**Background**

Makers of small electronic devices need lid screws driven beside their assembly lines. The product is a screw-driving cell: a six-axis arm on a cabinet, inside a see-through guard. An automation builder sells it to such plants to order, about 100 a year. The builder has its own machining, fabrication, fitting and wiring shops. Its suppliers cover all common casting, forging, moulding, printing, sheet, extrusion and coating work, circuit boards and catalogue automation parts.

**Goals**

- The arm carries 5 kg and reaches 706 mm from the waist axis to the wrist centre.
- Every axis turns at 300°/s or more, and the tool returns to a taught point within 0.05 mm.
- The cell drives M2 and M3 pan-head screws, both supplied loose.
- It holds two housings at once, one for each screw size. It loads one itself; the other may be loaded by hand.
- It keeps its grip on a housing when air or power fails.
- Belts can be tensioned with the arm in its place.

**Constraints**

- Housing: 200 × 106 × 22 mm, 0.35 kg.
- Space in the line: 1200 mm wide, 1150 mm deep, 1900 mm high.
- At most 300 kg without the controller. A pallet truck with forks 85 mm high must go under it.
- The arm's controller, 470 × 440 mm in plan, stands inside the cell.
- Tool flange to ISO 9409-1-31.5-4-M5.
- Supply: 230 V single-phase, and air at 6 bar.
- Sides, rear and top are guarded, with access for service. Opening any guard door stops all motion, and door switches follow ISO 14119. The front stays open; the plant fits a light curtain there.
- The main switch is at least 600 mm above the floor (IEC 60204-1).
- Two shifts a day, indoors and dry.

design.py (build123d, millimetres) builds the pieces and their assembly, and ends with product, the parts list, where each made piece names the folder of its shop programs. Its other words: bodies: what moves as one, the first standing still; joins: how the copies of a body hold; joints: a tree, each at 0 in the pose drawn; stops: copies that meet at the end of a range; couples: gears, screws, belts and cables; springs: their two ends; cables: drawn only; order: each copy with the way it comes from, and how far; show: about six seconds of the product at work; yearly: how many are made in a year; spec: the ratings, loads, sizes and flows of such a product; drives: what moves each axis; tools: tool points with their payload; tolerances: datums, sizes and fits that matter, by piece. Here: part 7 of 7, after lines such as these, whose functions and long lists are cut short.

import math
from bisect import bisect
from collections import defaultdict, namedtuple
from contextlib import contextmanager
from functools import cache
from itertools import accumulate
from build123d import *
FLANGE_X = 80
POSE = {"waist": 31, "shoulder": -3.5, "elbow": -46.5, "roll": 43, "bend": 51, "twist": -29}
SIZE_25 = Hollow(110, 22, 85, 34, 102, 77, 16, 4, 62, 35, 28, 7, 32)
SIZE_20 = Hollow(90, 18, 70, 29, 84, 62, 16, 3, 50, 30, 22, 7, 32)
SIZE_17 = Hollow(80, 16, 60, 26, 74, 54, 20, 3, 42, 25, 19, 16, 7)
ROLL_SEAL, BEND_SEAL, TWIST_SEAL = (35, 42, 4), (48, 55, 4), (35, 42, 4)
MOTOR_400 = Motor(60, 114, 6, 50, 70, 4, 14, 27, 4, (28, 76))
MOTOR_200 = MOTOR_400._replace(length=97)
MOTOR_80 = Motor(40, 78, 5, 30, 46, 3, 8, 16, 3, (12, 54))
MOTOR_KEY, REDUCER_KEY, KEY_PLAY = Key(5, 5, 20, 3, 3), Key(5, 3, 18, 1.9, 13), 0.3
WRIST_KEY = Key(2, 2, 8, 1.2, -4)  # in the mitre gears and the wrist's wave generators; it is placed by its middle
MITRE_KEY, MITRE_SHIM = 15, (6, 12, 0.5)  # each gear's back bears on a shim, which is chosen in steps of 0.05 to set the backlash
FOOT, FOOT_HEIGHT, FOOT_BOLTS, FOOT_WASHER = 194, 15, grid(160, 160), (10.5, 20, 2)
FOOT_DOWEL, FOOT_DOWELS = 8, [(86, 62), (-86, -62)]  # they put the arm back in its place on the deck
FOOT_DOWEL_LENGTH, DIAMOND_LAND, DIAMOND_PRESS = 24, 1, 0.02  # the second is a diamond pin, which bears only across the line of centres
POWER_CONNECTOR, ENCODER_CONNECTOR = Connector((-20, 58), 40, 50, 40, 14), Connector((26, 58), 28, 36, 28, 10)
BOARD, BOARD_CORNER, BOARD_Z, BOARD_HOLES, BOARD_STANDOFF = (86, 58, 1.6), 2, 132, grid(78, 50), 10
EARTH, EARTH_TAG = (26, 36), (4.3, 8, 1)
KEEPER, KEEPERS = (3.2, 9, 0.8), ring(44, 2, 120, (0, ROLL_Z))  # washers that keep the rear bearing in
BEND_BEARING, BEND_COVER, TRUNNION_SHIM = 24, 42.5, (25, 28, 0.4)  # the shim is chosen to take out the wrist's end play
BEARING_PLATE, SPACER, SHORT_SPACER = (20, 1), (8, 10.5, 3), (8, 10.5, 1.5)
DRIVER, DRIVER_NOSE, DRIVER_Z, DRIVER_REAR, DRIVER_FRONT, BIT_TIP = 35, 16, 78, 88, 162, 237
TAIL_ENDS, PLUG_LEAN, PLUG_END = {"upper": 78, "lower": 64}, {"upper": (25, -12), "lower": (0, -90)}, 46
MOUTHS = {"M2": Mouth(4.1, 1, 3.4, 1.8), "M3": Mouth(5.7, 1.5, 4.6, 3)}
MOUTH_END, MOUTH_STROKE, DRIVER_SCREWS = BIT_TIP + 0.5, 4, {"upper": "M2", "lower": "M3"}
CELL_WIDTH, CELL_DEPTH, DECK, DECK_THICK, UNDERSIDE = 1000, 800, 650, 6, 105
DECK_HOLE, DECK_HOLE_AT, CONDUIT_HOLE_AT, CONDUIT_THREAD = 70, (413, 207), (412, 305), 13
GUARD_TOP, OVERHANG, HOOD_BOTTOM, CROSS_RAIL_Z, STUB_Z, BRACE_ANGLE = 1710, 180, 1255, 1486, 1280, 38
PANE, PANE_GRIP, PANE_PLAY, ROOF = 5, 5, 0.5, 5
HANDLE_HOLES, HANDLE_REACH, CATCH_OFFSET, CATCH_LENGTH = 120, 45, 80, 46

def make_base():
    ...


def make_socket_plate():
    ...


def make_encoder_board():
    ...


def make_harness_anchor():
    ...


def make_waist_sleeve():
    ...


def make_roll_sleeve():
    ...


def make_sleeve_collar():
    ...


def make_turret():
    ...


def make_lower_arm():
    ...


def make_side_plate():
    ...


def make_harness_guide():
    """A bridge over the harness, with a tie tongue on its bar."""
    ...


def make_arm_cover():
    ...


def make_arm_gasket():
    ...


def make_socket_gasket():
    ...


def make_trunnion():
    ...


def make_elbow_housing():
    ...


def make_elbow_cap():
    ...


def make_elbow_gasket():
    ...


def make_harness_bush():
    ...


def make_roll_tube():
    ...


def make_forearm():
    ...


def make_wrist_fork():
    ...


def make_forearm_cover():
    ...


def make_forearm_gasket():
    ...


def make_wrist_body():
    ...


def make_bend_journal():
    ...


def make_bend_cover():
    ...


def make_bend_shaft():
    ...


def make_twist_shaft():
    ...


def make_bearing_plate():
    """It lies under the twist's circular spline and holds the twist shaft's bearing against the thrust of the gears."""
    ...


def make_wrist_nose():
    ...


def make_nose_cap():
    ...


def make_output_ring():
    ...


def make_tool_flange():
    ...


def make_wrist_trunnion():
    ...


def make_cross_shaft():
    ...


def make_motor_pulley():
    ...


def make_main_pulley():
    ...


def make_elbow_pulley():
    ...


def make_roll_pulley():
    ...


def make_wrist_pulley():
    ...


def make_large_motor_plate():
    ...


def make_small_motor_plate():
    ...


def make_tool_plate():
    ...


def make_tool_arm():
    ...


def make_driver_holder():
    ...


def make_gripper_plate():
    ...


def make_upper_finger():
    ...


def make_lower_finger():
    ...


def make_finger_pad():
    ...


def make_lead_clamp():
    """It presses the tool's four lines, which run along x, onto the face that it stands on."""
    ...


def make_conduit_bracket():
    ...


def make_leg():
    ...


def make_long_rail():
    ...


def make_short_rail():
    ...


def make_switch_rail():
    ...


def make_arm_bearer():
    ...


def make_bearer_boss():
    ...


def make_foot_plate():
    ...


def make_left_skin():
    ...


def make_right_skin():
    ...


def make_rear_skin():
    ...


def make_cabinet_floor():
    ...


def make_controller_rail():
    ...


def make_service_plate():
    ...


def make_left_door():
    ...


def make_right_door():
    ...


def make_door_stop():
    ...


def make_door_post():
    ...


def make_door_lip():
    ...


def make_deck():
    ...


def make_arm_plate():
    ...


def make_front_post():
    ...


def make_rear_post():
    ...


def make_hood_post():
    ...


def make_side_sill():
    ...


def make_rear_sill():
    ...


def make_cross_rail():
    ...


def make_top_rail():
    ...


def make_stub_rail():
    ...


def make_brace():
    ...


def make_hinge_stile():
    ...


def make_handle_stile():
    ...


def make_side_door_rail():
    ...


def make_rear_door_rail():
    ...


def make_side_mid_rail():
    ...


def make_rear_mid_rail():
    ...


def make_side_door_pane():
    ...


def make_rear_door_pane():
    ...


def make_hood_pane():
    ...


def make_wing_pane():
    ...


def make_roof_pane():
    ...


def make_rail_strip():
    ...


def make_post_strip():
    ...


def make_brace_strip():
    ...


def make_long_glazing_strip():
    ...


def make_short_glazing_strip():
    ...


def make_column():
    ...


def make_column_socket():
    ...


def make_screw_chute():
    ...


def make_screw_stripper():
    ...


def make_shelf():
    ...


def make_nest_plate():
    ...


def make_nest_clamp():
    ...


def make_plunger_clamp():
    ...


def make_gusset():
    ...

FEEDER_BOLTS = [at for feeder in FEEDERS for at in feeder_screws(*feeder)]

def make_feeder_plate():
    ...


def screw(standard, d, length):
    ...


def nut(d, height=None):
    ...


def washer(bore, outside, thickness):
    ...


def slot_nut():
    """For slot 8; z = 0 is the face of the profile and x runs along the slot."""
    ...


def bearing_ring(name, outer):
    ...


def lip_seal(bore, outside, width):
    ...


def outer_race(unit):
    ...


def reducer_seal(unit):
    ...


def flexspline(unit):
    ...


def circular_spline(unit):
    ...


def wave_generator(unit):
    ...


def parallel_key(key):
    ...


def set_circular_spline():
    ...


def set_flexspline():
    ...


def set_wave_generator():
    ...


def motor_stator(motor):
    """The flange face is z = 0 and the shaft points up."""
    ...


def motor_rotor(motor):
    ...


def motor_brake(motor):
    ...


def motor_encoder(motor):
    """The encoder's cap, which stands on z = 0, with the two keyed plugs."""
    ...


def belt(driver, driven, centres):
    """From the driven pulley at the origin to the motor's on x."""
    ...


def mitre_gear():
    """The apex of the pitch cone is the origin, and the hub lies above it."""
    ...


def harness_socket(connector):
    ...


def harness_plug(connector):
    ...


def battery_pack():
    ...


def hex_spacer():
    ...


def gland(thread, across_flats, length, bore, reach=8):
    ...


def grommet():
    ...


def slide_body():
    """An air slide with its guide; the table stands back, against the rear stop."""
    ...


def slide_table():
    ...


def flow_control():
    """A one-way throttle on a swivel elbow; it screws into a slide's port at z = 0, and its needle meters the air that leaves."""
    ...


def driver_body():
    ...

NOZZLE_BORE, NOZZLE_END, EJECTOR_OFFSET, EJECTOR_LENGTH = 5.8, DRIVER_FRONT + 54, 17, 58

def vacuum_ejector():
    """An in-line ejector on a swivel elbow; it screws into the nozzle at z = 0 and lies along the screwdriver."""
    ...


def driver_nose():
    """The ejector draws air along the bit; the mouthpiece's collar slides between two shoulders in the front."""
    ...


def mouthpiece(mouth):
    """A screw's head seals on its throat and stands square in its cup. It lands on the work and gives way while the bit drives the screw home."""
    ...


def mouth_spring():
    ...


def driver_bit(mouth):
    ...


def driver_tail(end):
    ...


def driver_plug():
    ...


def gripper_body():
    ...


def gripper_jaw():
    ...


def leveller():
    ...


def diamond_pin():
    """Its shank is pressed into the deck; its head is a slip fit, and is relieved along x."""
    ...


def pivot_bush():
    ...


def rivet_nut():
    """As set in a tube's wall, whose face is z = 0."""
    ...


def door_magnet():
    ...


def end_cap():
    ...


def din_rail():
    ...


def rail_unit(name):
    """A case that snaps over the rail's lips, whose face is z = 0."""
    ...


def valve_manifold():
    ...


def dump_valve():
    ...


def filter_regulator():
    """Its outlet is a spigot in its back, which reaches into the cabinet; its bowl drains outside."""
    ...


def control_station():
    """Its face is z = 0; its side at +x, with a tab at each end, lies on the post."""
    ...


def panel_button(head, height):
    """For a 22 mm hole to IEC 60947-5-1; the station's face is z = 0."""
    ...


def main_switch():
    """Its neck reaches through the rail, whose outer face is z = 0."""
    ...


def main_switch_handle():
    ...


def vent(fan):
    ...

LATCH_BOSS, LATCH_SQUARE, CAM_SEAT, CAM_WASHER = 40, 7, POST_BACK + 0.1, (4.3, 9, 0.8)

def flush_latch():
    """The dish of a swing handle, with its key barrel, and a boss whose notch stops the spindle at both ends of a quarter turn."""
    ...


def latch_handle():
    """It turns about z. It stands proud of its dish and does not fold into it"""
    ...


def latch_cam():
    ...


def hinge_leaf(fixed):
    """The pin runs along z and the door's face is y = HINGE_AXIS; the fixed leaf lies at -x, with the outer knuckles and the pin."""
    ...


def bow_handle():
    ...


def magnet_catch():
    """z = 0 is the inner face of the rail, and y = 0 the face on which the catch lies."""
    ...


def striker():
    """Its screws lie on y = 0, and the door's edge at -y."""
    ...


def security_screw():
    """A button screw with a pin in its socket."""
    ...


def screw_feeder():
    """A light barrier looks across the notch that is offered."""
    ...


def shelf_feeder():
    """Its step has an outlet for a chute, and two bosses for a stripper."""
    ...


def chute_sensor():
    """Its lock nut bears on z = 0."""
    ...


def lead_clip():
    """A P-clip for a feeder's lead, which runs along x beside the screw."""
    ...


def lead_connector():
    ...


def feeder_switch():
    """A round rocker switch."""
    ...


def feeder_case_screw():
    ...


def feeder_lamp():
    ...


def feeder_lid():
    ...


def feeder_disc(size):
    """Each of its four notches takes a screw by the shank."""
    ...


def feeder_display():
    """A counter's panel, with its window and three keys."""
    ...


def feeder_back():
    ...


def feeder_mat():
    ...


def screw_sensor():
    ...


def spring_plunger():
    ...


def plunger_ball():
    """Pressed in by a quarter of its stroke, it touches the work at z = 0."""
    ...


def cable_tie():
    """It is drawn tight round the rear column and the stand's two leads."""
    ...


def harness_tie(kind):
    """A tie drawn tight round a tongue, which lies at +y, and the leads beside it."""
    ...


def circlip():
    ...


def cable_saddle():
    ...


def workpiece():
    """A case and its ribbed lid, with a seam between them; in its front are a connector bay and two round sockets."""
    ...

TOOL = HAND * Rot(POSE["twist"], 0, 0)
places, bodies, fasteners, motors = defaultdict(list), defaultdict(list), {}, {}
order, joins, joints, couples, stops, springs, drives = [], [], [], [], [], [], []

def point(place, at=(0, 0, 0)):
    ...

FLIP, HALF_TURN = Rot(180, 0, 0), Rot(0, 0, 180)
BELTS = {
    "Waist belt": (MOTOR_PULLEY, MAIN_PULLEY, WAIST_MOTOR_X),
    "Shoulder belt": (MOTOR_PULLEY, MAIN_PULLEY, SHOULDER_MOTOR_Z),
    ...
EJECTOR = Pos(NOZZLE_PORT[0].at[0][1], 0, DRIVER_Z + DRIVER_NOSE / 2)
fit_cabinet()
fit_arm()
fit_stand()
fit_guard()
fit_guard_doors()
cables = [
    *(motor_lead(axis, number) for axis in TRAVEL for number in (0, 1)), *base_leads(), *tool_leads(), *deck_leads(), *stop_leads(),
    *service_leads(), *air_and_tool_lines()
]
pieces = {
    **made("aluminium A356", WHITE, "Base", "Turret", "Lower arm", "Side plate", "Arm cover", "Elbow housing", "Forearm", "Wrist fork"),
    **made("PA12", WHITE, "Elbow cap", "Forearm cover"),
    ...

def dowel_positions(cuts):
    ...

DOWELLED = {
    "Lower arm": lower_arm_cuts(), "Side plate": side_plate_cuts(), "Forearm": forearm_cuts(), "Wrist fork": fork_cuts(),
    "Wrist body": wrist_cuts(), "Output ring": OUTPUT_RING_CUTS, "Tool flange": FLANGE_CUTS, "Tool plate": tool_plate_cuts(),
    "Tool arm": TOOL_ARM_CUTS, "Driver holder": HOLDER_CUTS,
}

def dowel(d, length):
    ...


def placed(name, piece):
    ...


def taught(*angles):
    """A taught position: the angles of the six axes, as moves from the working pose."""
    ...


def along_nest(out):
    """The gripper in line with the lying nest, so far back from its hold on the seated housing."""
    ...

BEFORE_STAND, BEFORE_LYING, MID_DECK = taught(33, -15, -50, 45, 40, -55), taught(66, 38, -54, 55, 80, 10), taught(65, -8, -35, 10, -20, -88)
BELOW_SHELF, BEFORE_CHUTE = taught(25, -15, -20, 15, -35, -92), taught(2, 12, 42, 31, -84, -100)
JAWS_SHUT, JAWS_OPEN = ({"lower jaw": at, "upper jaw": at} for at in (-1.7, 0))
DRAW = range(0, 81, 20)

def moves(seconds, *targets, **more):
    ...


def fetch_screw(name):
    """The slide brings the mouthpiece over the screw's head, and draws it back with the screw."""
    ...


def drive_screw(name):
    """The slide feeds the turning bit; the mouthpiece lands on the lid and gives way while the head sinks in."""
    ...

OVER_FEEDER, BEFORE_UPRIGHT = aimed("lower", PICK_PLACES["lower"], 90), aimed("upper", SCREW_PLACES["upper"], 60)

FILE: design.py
show = [
    *moves(0.25, BEFORE_STAND, MID_DECK, OVER_FEEDER), *fetch_screw("lower"),
    *moves(0.2, OVER_FEEDER, MID_DECK), *drive_screw("lower"),
    *moves(0.25, BELOW_SHELF, BEFORE_CHUTE), *fetch_screw("upper"),
    *moves(0.25, BEFORE_CHUTE, BELOW_SHELF, BEFORE_STAND, BEFORE_UPRIGHT), *drive_screw("upper"),
    *moves(0.15, BEFORE_UPRIGHT, BEFORE_LYING, along_nest(DRAW[-1])),
    *moves(0.05, *map(along_nest, DRAW[-2::-1]), JAWS_SHUT, steady=True),
    *moves(0.07, *(along_nest(out) | {"housing": out} for out in (*DRAW[1:], *DRAW[-2::-1])), steady=True),
    *moves(0.05, JAWS_OPEN, *map(along_nest, DRAW[1:]), steady=True),
    *moves(0.15, BEFORE_LYING, BEFORE_UPRIGHT, taught(*POSE.values())),
]

if __name__ == "__main__":
    assembly = Compound(children=[
        *placed("Base", make_base()),  # Base
        *placed("Turret", make_turret()),  # Turret
        *placed("Lower arm", make_lower_arm()),  # Lower arm
        *placed("Side plate", make_side_plate()),  # Side plate
        *placed("Arm cover", make_arm_cover()),  # Arm cover
        *placed("Elbow housing", make_elbow_housing()),  # Elbow housing
        *placed("Forearm", make_forearm()),  # Forearm
        *placed("Wrist fork", make_wrist_fork()),  # Wrist fork
        *placed("Elbow cap", make_elbow_cap()),  # Elbow cap
        *placed("Forearm cover", make_forearm_cover()),  # Forearm cover
        *placed("Harness guide", make_harness_guide()),  # Harness guide
        *placed("Waist sleeve", make_waist_sleeve()),  # Waist sleeve
        *placed("Roll sleeve", make_roll_sleeve()),  # Roll sleeve
        *placed("Harness anchor", make_harness_anchor()),  # Harness anchor
        *placed("Harness bush", make_harness_bush()),  # Harness bush
        *placed("Sleeve collar", make_sleeve_collar()),  # Sleeve collar
        *placed("Arm gasket", make_arm_gasket()),  # Arm gasket
        *placed("Socket gasket", make_socket_gasket()),  # Socket gasket
        *placed("Elbow gasket", make_elbow_gasket()),  # Elbow gasket
        *placed("Forearm gasket", make_forearm_gasket()),  # Forearm gasket
        *placed("Wrist body", make_wrist_body()),  # Wrist body
        *placed("Wrist nose", make_wrist_nose()),  # Wrist nose
        *placed("Nose cap", make_nose_cap()),  # Nose cap
        *placed("Bend cover", make_bend_cover()),  # Bend cover
        *placed("Bend journal", make_bend_journal()),  # Bend journal
        *placed("Bend shaft", make_bend_shaft()),  # Bend shaft
        *placed("Twist shaft", make_twist_shaft()),  # Twist shaft
        *placed("Output ring", make_output_ring()),  # Output ring
        *placed("Bearing plate", make_bearing_plate()),  # Bearing plate
        *placed("Trunnion", make_trunnion()),  # Trunnion
        *placed("Wrist trunnion", make_wrist_trunnion()),  # Wrist trunnion
        *placed("Roll tube", make_roll_tube()),  # Roll tube
        *placed("Motor pulley", make_motor_pulley()),  # Motor pulley
        *placed("Main pulley", make_main_pulley()),  # Main pulley
        *placed("Elbow pulley", make_elbow_pulley()),  # Elbow pulley
        *placed("Roll pulley", make_roll_pulley()),  # Roll pulley
        *placed("Wrist pulley", make_wrist_pulley()),  # Wrist pulley
        *placed("Tool flange", make_tool_flange()),  # Tool flange
        *placed("Cross shaft", make_cross_shaft()),  # Cross shaft
        *placed("Large motor plate", make_large_motor_plate()),  # Large motor plate
        *placed("Small motor plate", make_small_motor_plate()),  # Small motor plate
        *placed("Arm plate", make_arm_plate()),  # Arm plate
        *placed("Socket plate", make_socket_plate()),  # Socket plate
        *placed("Conduit bracket", make_conduit_bracket()),  # Conduit bracket
        *placed("Encoder board", make_encoder_board()),  # Encoder board
        *placed("Tool plate", make_tool_plate()),  # Tool plate
        *placed("Tool arm", make_tool_arm()),  # Tool arm
        *placed("Driver holder", make_driver_holder()),  # Driver holder
        *placed("Gripper plate", make_gripper_plate()),  # Gripper plate
        *placed("Upper finger", make_upper_finger()),  # Upper finger
        *placed("Lower finger", make_lower_finger()),  # Lower finger
        *placed("Finger pad", make_finger_pad()),  # Finger pad
        *placed("Lead clamp", make_lead_clamp()),  # Lead clamp
        *placed("Shelf", make_shelf()),  # Shelf
        *placed("Screw chute", make_screw_chute()),  # Screw chute
        *placed("Screw stripper", make_screw_stripper()),  # Screw stripper
        *placed("Nest plate", make_nest_plate()),  # Nest plate
        *placed("Nest clamp", make_nest_clamp()),  # Nest clamp
        *placed("Plunger clamp", make_plunger_clamp()),  # Plunger clamp
        *placed("Gusset", make_gusset()),  # Gusset
        *placed("Feeder plate", make_feeder_plate()),  # Feeder plate
        *placed("Leg", make_leg()),  # Leg
        *placed("Long rail", make_long_rail()),  # Long rail
        *placed("Short rail", make_short_rail()),  # Short rail
        *placed("Switch rail", make_switch_rail()),  # Switch rail
        *placed("Arm bearer", make_arm_bearer()),  # Arm bearer
        *placed("Bearer boss", make_bearer_boss()),  # Bearer boss
        *placed("Foot plate", make_foot_plate()),  # Foot plate
        *placed("Door stop", make_door_stop()),  # Door stop
        *placed("Door post", make_door_post()),  # Door post
        *placed("Door lip", make_door_lip()),  # Door lip
        *placed("Controller rail", make_controller_rail()),  # Controller rail
        *placed("Service plate", make_service_plate()),  # Service plate
        *placed("Left skin", make_left_skin()),  # Left skin
        *placed("Right skin", make_right_skin()),  # Right skin
        *placed("Rear skin", make_rear_skin()),  # Rear skin
        *placed("Cabinet floor", make_cabinet_floor()),  # Cabinet floor
        *placed("Left door", make_left_door()),  # Left door
        *placed("Right door", make_right_door()),  # Right door
        *placed("Deck", make_deck()),  # Deck
        *placed("Column", make_column()),  # Column
        *placed("Column socket", make_column_socket()),  # Column socket
        *placed("Front post", make_front_post()),  # Front post
        *placed("Rear post", make_rear_post()),  # Rear post
        *placed("Hood post", make_hood_post()),  # Hood post
        *placed("Side sill", make_side_sill()),  # Side sill
        *placed("Rear sill", make_rear_sill()),  # Rear sill
        *placed("Cross rail", make_cross_rail()),  # Cross rail
        *placed("Top rail", make_top_rail()),  # Top rail
        *placed("Stub rail", make_stub_rail()),  # Stub rail
        *placed("Brace", make_brace()),  # Brace
        *placed("Hinge stile", make_hinge_stile()),  # Hinge stile
        *placed("Handle stile", make_handle_stile()),  # Handle stile
        *placed("Side door rail", make_side_door_rail()),  # Side door rail
        *placed("Rear door rail", make_rear_door_rail()),  # Rear door rail
        *placed("Side mid rail", make_side_mid_rail()),  # Side mid rail
        *placed("Rear mid rail", make_rear_mid_rail()),  # Rear mid rail
        *placed("Side door pane", make_side_door_pane()),  # Side door pane
        *placed("Rear door pane", make_rear_door_pane()),  # Rear door pane
        *placed("Hood pane", make_hood_pane()),  # Hood pane
        *placed("Wing pane", make_wing_pane()),  # Wing pane
        *placed("Roof pane", make_roof_pane()),  # Roof pane
        *placed("Rail strip", make_rail_strip()),  # Rail strip
        *placed("Post strip", make_post_strip()),  # Post strip
        *placed("Brace strip", make_brace_strip()),  # Brace strip
        *placed("Long glazing strip", make_long_glazing_strip()),  # Long glazing strip
        *placed("Short glazing strip", make_short_glazing_strip()),  # Short glazing strip
        *placed("Motor 400 W stator", motor_stator(MOTOR_400)),  # Motor 400 W stator
        *placed("Motor 400 W rotor", motor_rotor(MOTOR_400)),  # Motor 400 W rotor
        *placed("Motor 400 W brake", motor_brake(MOTOR_400)),  # Motor 400 W brake
        *placed("Motor 400 W encoder", motor_encoder(MOTOR_400)),  # Motor 400 W encoder
        *placed("Motor 200 W stator", motor_stator(MOTOR_200)),  # Motor 200 W stator
        *placed("Motor 200 W rotor", motor_rotor(MOTOR_200)),  # Motor 200 W rotor
        *placed("Motor 200 W brake", motor_brake(MOTOR_200)),  # Motor 200 W brake
        *placed("Motor 200 W encoder", motor_encoder(MOTOR_200)),  # Motor 200 W encoder
        *placed("Motor 80 W stator", motor_stator(MOTOR_80)),  # Motor 80 W stator
        *placed("Motor 80 W rotor", motor_rotor(MOTOR_80)),  # Motor 80 W rotor
        *placed("Motor 80 W brake", motor_brake(MOTOR_80)),  # Motor 80 W brake
        *placed("Motor 80 W encoder", motor_encoder(MOTOR_80)),  # Motor 80 W encoder
        *placed("Reducer 25 outer race", outer_race(SIZE_25)),  # Reducer 25 outer race
        *placed("Reducer 25 oil seal", reducer_seal(SIZE_25)),  # Reducer 25 oil seal
        *placed("Reducer 25 flexspline", flexspline(SIZE_25)),  # Reducer 25 flexspline
        *placed("Reducer 25 circular spline", circular_spline(SIZE_25)),  # Reducer 25 circular spline
        *placed("Reducer 25 wave generator", wave_generator(SIZE_25)),  # Reducer 25 wave generator
        *placed("Reducer 20 outer race", outer_race(SIZE_20)),  # Reducer 20 outer race
        *placed("Reducer 20 oil seal", reducer_seal(SIZE_20)),  # Reducer 20 oil seal
        *placed("Reducer 20 flexspline", flexspline(SIZE_20)),  # Reducer 20 flexspline
        *placed("Reducer 20 circular spline", circular_spline(SIZE_20)),  # Reducer 20 circular spline
        *placed("Reducer 20 wave generator", wave_generator(SIZE_20)),  # Reducer 20 wave generator
        *placed("Reducer 17 outer race", outer_race(SIZE_17)),  # Reducer 17 outer race
        *placed("Reducer 17 oil seal", reducer_seal(SIZE_17)),  # Reducer 17 oil seal
        *placed("Reducer 17 flexspline", flexspline(SIZE_17)),  # Reducer 17 flexspline
        *placed("Reducer 17 circular spline", circular_spline(SIZE_17)),  # Reducer 17 circular spline
        *placed("Reducer 17 wave generator", wave_generator(SIZE_17)),  # Reducer 17 wave generator
        *placed("Bend reducer circular spline", set_circular_spline()),  # Bend reducer circular spline
        *placed("Bend reducer flexspline", set_flexspline()),  # Bend reducer flexspline
        *placed("Bend reducer wave generator", set_wave_generator()),  # Bend reducer wave generator
        *placed("Twist reducer circular spline", set_circular_spline()),  # Twist reducer circular spline
        *placed("Twist reducer flexspline", set_flexspline()),  # Twist reducer flexspline
        *placed("Twist reducer wave generator", set_wave_generator()),  # Twist reducer wave generator
        *placed("Bearing 6807 outer ring", bearing_ring("6807", outer=True)),  # Bearing 6807 outer ring
        *placed("Bearing 6807 inner ring", bearing_ring("6807", outer=False)),  # Bearing 6807 inner ring
        *placed("Bearing 6806 outer ring", bearing_ring("6806", outer=True)),  # Bearing 6806 outer ring
        *placed("Bearing 6806 inner ring", bearing_ring("6806", outer=False)),  # Bearing 6806 inner ring
        *placed("Bearing 6810 outer ring", bearing_ring("6810", outer=True)),  # Bearing 6810 outer ring
        *placed("Bearing 6810 inner ring", bearing_ring("6810", outer=False)),  # Bearing 6810 inner ring
        *placed("Bearing 6805 outer ring", bearing_ring("6805", outer=True)),  # Bearing 6805 outer ring
        *placed("Bearing 6805 inner ring", bearing_ring("6805", outer=False)),  # Bearing 6805 inner ring
        *placed("Bearing 6803 outer ring", bearing_ring("6803", outer=True)),  # Bearing 6803 outer ring
        *placed("Bearing 6803 inner ring", bearing_ring("6803", outer=False)),  # Bearing 6803 inner ring
        *placed("Bearing 688 outer ring", bearing_ring("688", outer=True)),  # Bearing 688 outer ring
        *placed("Bearing 688 inner ring", bearing_ring("688", outer=False)),  # Bearing 688 inner ring
        *placed("Bearing 685 outer ring", bearing_ring("685", outer=True)),  # Bearing 685 outer ring
        *placed("Bearing 685 inner ring", bearing_ring("685", outer=False)),  # Bearing 685 inner ring
        *placed("Bearing 6708 outer ring", bearing_ring("6708", outer=True)),  # Bearing 6708 outer ring
        *placed("Bearing 6708 inner ring", bearing_ring("6708", outer=False)),  # Bearing 6708 inner ring
        *placed("Bearing 628 outer ring", bearing_ring("628", outer=True)),  # Bearing 628 outer ring
        *placed("Bearing 628 inner ring", bearing_ring("628", outer=False)),  # Bearing 628 inner ring
        *placed("Bearing CRB305 outer ring", bearing_ring("CRB305", outer=True)),  # Bearing CRB305 outer ring
        *placed("Bearing CRB305 inner ring", bearing_ring("CRB305", outer=False)),  # Bearing CRB305 inner ring
        *placed("Waist belt", belt(*BELTS["Waist belt"])),  # Waist belt
        *placed("Shoulder belt", belt(*BELTS["Shoulder belt"])),  # Shoulder belt
        *placed("Elbow belt", belt(*BELTS["Elbow belt"])),  # Elbow belt
        *placed("Roll belt", belt(*BELTS["Roll belt"])),  # Roll belt
        *placed("Bend belt", belt(*BELTS["Bend belt"])),  # Bend belt
        *placed("Twist belt", belt(*BELTS["Twist belt"])),  # Twist belt
        *placed("Mitre gear", mitre_gear()),  # Mitre gear
        *placed("Spacer ring", washer(*SPACER)),  # Spacer ring
        *placed("Short spacer ring", washer(*SHORT_SPACER)),  # Short spacer ring
        *placed("Gear shim", washer(*MITRE_SHIM)),  # Gear shim
        *placed("Trunnion shim", washer(*TRUNNION_SHIM)),  # Trunnion shim
        *placed("Wrist key", parallel_key(WRIST_KEY)),  # Wrist key
        *placed("Bearing keeper", washer(*KEEPER)),  # Bearing keeper
        *placed("Circlip", circlip()),  # Circlip
        *placed("Foot washer", washer(*FOOT_WASHER)),  # Foot washer
        *placed("Motor key", parallel_key(MOTOR_KEY)),  # Motor key

        *placed("Reducer key", parallel_key(REDUCER_KEY)),  # Reducer key
        *placed("Roll lip seal", lip_seal(*ROLL_SEAL)),  # Roll lip seal
        *placed("Bend lip seal", lip_seal(*BEND_SEAL)),  # Bend lip seal
        *placed("Twist lip seal", lip_seal(*TWIST_SEAL)),  # Twist lip seal
        *placed("Harness socket", harness_socket(POWER_CONNECTOR)),  # Harness socket
        *placed("Harness plug", harness_plug(POWER_CONNECTOR)),  # Harness plug
        *placed("Encoder socket", harness_socket(ENCODER_CONNECTOR)),  # Encoder socket
        *placed("Encoder plug", harness_plug(ENCODER_CONNECTOR)),  # Encoder plug
        *placed("Battery pack", battery_pack()),  # Battery pack
        *placed("Earth tag", washer(*EARTH_TAG)),  # Earth tag
        *placed("Board standoff", washer(3, 4.2, BOARD_STANDOFF)),  # Board standoff
        *placed("Hex spacer", hex_spacer()),  # Hex spacer
        *placed("Conduit gland", gland(25, 34, 34, 21.5, CONDUIT_THREAD)),  # Conduit gland
        *placed("Conduit nut", nut(25)),  # Conduit nut
        *placed("Air slide body", slide_body()),  # Air slide body
        *placed("Air slide table", slide_table()),  # Air slide table
        *placed("Flow control", flow_control()),  # Flow control
        *placed("Gripper body", gripper_body()),  # Gripper body
        *placed("Gripper jaw", gripper_jaw()),  # Gripper jaw
        *placed("Screwdriver body", driver_body()),  # Screwdriver body
        *placed("Screwdriver nose", driver_nose()),  # Screwdriver nose
        *placed("Lower screwdriver tail", driver_tail(TAIL_ENDS["lower"])),  # Lower screwdriver tail
        *placed("Upper screwdriver tail", driver_tail(TAIL_ENDS["upper"])),  # Upper screwdriver tail
        *placed("Screwdriver plug", driver_plug()),  # Screwdriver plug
        *placed("Screwdriver bit", driver_bit(MOUTHS["M3"])),  # Screwdriver bit
        *placed("Screwdriver bit M2", driver_bit(MOUTHS["M2"])),  # Screwdriver bit M2
        *placed("Mouthpiece M2", mouthpiece(MOUTHS["M2"])),  # Mouthpiece M2
        *placed("Mouthpiece M3", mouthpiece(MOUTHS["M3"])),  # Mouthpiece M3
        *placed("Mouthpiece spring", mouth_spring()),  # Mouthpiece spring
        *placed("Vacuum ejector", vacuum_ejector()),  # Vacuum ejector
        *placed("Screw feeder", screw_feeder()),  # Screw feeder
        *placed("Feeder lid", feeder_lid()),  # Feeder lid
        *placed("Feeder disc", feeder_disc("M3")),  # Feeder disc
        *placed("Feeder lamp", feeder_lamp()),  # Feeder lamp
        *placed("Feeder case screw", feeder_case_screw()),  # Feeder case screw
        *placed("Feeder switch", feeder_switch()),  # Feeder switch
        *placed("Feeder display", feeder_display()),  # Feeder display
        *placed("Shelf feeder", shelf_feeder()),  # Shelf feeder
        *placed("Shelf feeder back", feeder_back()),  # Shelf feeder back
        *placed("Shelf feeder disc", feeder_disc("M2")),  # Shelf feeder disc
        *placed("Shelf feeder lid", feeder_lid()),  # Shelf feeder lid
        *placed("Shelf feeder lamp", feeder_lamp()),  # Shelf feeder lamp
        *placed("Shelf feeder switch", feeder_switch()),  # Shelf feeder switch
        *placed("Shelf feeder screw", feeder_case_screw()),  # Shelf feeder screw
        *placed("Feeder mount", feeder_mat()),  # Feeder mount
        *placed("Screw sensor", screw_sensor()),  # Screw sensor
        *placed("Chute sensor", chute_sensor()),  # Chute sensor
        *placed("Lead clip", lead_clip()),  # Lead clip
        *placed("Lead connector", lead_connector()),  # Lead connector
        *placed("Spring plunger", spring_plunger()),  # Spring plunger
        *placed("Plunger ball", plunger_ball()),  # Plunger ball
        *placed("Cable saddle", cable_saddle()),  # Cable saddle
        *placed("Cable tie", cable_tie()),  # Cable tie
        *placed("Base harness tie", harness_tie("base")),  # Base harness tie
        *placed("Shoulder harness tie", harness_tie("shoulder")),  # Shoulder harness tie
        *placed("Arm harness tie", harness_tie("arm")),  # Arm harness tie
        *placed("Elbow harness tie", harness_tie("elbow")),  # Elbow harness tie
        *placed("Forearm harness tie", harness_tie("forearm")),  # Forearm harness tie
        *placed("Workpiece", workpiece()),  # Workpiece
        *placed("Levelling foot", leveller()),  # Levelling foot
        *placed("Foot nut", nut(16)),  # Foot nut
        *placed("Cable gland", gland(12, 15, 22, 6.5)),  # Cable gland
        *placed("Gland nut", nut(12)),  # Gland nut
        *placed("Floor gland", gland(16, 19, 25, 8.5)),  # Floor gland
        *placed("Floor gland nut", nut(16, 8)),  # Floor gland nut
        *placed("DIN rail", din_rail()),  # DIN rail
        *placed("Circuit breaker", rail_unit("Circuit breaker")),  # Circuit breaker
        *placed("Feeder supply", rail_unit("Feeder supply")),  # Feeder supply
        *placed("Control supply", rail_unit("Control supply")),  # Control supply
        *placed("Safety relay", rail_unit("Safety relay")),  # Safety relay
        *placed("Safety contactor", rail_unit("Safety contactor")),  # Safety contactor
        *placed("Terminal block", rail_unit("Terminal block")),  # Terminal block
        *placed("Screwdriver supply", rail_unit("Screwdriver supply")),  # Screwdriver supply
        *placed("Valve manifold", valve_manifold()),  # Valve manifold
        *placed("Filter regulator", filter_regulator()),  # Filter regulator
        *placed("Dump valve", dump_valve()),  # Dump valve
        *placed("Nut M4", nut(4)),  # Nut M4
        *placed("Main switch", main_switch()),  # Main switch
        *placed("Main switch handle", main_switch_handle()),  # Main switch handle
        *placed("Control station", control_station()),  # Control station
        *placed("Stop button", panel_button(30, 28)),  # Stop button
        *placed("Reset button", panel_button(24, 17)),  # Reset button
        *placed("Filter fan", vent(fan=True)),  # Filter fan
        *placed("Outlet filter", vent(fan=False)),  # Outlet filter
        *placed("Deck grommet", grommet()),  # Deck grommet
        *placed("Door magnet", door_magnet()),  # Door magnet
        *placed("Pivot bush", pivot_bush()),  # Pivot bush
        *placed("Rivet nut", rivet_nut()),  # Rivet nut
        *placed("End cap", end_cap()),  # End cap
        *placed("Flush latch", flush_latch()),  # Flush latch
        *placed("Latch handle", latch_handle()),  # Latch handle
        *placed("Latch cam", latch_cam()),  # Latch cam
        *placed("Washer M4", washer(*CAM_WASHER)),  # Washer M4
        *placed("Slot nut", slot_nut()),  # Slot nut
        *placed("Hinge frame leaf", hinge_leaf(fixed=True)),  # Hinge frame leaf
        *placed("Hinge door leaf", hinge_leaf(fixed=False)),  # Hinge door leaf
        *placed("Bow handle", bow_handle()),  # Bow handle
        *placed("Magnet catch", magnet_catch()),  # Magnet catch
        *placed("Catch striker", striker()),  # Catch striker
        *placed("Interlock catch", magnet_catch()),  # Interlock catch
        *placed("Coded striker", striker()),  # Coded striker
        *placed("Security screw", security_screw()),  # Security screw
        *placed("Dowel 3x8", dowel(3, 8)),  # Dowel 3x8
        *placed("Dowel 3x12", dowel(3, 12)),  # Dowel 3x12
        *placed("Dowel 4x10", dowel(4, 10)),  # Dowel 4x10
        *placed("Dowel 5x12", dowel(5, 12)),  # Dowel 5x12
        *placed("Dowel 8x24", dowel(FOOT_DOWEL, FOOT_DOWEL_LENGTH)),  # Dowel 8x24
        *placed("Diamond pin", diamond_pin()),  # Diamond pin
        *placed("Button screw M3x10", screw("ISO7380", 3, 10)),  # Button screw M3x10
        *placed("Button screw M4x30", screw("ISO7380", 4, 30)),  # Button screw M4x30
        *placed("Button screw M5x10", screw("ISO7380", 5, 10)),  # Button screw M5x10
        *placed("Button screw M5x12", screw("ISO7380", 5, 12)),  # Button screw M5x12
        *placed("Button screw M5x30", screw("ISO7380", 5, 30)),  # Button screw M5x30
        *placed("Button screw M8x16", screw("ISO7380", 8, 16)),  # Button screw M8x16
        *placed("Cap screw M3x6", screw("ISO4762", 3, 6)),  # Cap screw M3x6
        *placed("Cap screw M3x8", screw("ISO4762", 3, 8)),  # Cap screw M3x8
        *placed("Cap screw M3x10", screw("ISO4762", 3, 10)),  # Cap screw M3x10
        *placed("Cap screw M3x12", screw("ISO4762", 3, 12)),  # Cap screw M3x12
        *placed("Cap screw M3x16", screw("ISO4762", 3, 16)),  # Cap screw M3x16
        *placed("Cap screw M3x20", screw("ISO4762", 3, 20)),  # Cap screw M3x20
        *placed("Cap screw M3x22", screw("ISO4762", 3, 22)),  # Cap screw M3x22
        *placed("Cap screw M3x25", screw("ISO4762", 3, 25)),  # Cap screw M3x25
        *placed("Cap screw M3x40", screw("ISO4762", 3, 40)),  # Cap screw M3x40
        *placed("Cap screw M4x5", screw("ISO4762", 4, 5)),  # Cap screw M4x5
        *placed("Cap screw M4x6", screw("ISO4762", 4, 6)),  # Cap screw M4x6
        *placed("Cap screw M4x8", screw("ISO4762", 4, 8)),  # Cap screw M4x8
        *placed("Cap screw M4x10", screw("ISO4762", 4, 10)),  # Cap screw M4x10
        *placed("Cap screw M4x12", screw("ISO4762", 4, 12)),  # Cap screw M4x12
        *placed("Cap screw M4x14", screw("ISO4762", 4, 14)),  # Cap screw M4x14
        *placed("Cap screw M4x16", screw("ISO4762", 4, 16)),  # Cap screw M4x16
        *placed("Cap screw M4x30", screw("ISO4762", 4, 30)),  # Cap screw M4x30
        *placed("Cap screw M4x35", screw("ISO4762", 4, 35)),  # Cap screw M4x35
        *placed("Cap screw M5x10", screw("ISO4762", 5, 10)),  # Cap screw M5x10
        *placed("Cap screw M5x14", screw("ISO4762", 5, 14)),  # Cap screw M5x14
        *placed("Cap screw M5x16", screw("ISO4762", 5, 16)),  # Cap screw M5x16
        *placed("Cap screw M5x25", screw("ISO4762", 5, 25)),  # Cap screw M5x25
        *placed("Cap screw M5x35", screw("ISO4762", 5, 35)),  # Cap screw M5x35
        *placed("Cap screw M5x45", screw("ISO4762", 5, 45)),  # Cap screw M5x45
        *placed("Cap screw M6x12", screw("ISO4762", 6, 12)),  # Cap screw M6x12
        *placed("Cap screw M6x16", screw("ISO4762", 6, 16)),  # Cap screw M6x16
        *placed("Cap screw M6x20", screw("ISO4762", 6, 20)),  # Cap screw M6x20
        *placed("Cap screw M6x25", screw("ISO4762", 6, 25)),  # Cap screw M6x25
        *placed("Cap screw M8x12", screw("ISO4762", 8, 12)),  # Cap screw M8x12
        *placed("Cap screw M8x16", screw("ISO4762", 8, 16)),  # Cap screw M8x16
        *placed("Cap screw M8x30", screw("ISO4762", 8, 30)),  # Cap screw M8x30
        *placed("Cap screw M8x35", screw("ISO4762", 8, 35)),  # Cap screw M8x35
        *placed("Cap screw M10x45", screw("ISO4762", 10, 45)),  # Cap screw M10x45
        *placed("Countersunk screw M3x12", screw("ISO10642", 3, 12)),  # Countersunk screw M3x12
        *placed("Countersunk screw M3x14", screw("ISO10642", 3, 14)),  # Countersunk screw M3x14
        *placed("Countersunk screw M5x14", screw("ISO10642", 5, 14)),  # Countersunk screw M5x14
        *placed("Countersunk screw M5x25", screw("ISO10642", 5, 25)),  # Countersunk screw M5x25
        *placed("Countersunk screw M5x30", screw("ISO10642", 5, 30)),  # Countersunk screw M5x30
        *placed("Countersunk screw M6x20", screw("ISO10642", 6, 20)),  # Countersunk screw M6x20
        *placed("Set screw M3x4", screw("ISO4026", 3, 4)),  # Set screw M3x4
        *placed("Set screw M3x5", screw("ISO4026", 3, 5)),  # Set screw M3x5
        *placed("Set screw M3x6", screw("ISO4026", 3, 6)),  # Set screw M3x6
        *placed("Set screw M4x5", screw("ISO4026", 4, 5)),  # Set screw M4x5
        *placed("Set screw M4x6", screw("ISO4026", 4, 6)),  # Set screw M4x6
        *placed("Set screw M6x8", screw("ISO4026", 6, 8)),  # Set screw M6x8
        *placed("Tapping screw 4.2x22", screw("TAPPING", 4.2, 22)),  # Tapping screw 4.2x22
        *placed("Tapping screw 4.2x38", screw("TAPPING", 4.2, 38)),  # Tapping screw 4.2x38
    ])

product = {
    "name": "Screw-driving cell with a six-axis arm",
    "yearly": 100,
    "pieces": pieces,
    "bodies": dict(bodies),
    "joins": joins,
    "joints": joints,
    "stops": stops,
    "couples": couples,
    "springs": springs,
    "drives": drives,
    "tools": [{"on": "Tool flange-1", "at": point(TOOL, (FLANGE_X, 0, 0)), "payload_kg": 5}],
    "tolerances": {name: {"features": dowel_positions(cuts)} for name, cuts in DOWELLED.items()},
    "cables": cables,
    "order": order,
    "show": show,
    # The arm weighs 27 kg; tool, stand, feeders, guard and cabinet are an estimate, without the controller.
    "spec": {
        "grams": 225000,
        "size": [CELL_WIDTH + 2 * HANDLE_REACH, CELL_DEPTH + OVERHANG + HANDLE_REACH, GUARD_TOP + ROOF],
        "mates": [["Tool flange-1", "PCD 31.5"]],
        "volts": 230,
        "flows": [
            {
                "of": "air", "bar": 0.8, "in": point(frame, (MOUTH_END - mouth.depth, (mouth.throat + mouth.neck) / 4, DRIVER_Z)),
                "out": point(frame * EJECTOR, (0, 0, EJECTOR_OFFSET)), "bore": 0.8
            }
            for frame, mouth in zip((TOOL, TOOL * FLIP), (MOUTHS[size] for size in DRIVER_SCREWS.values()))
        ],
    },
}
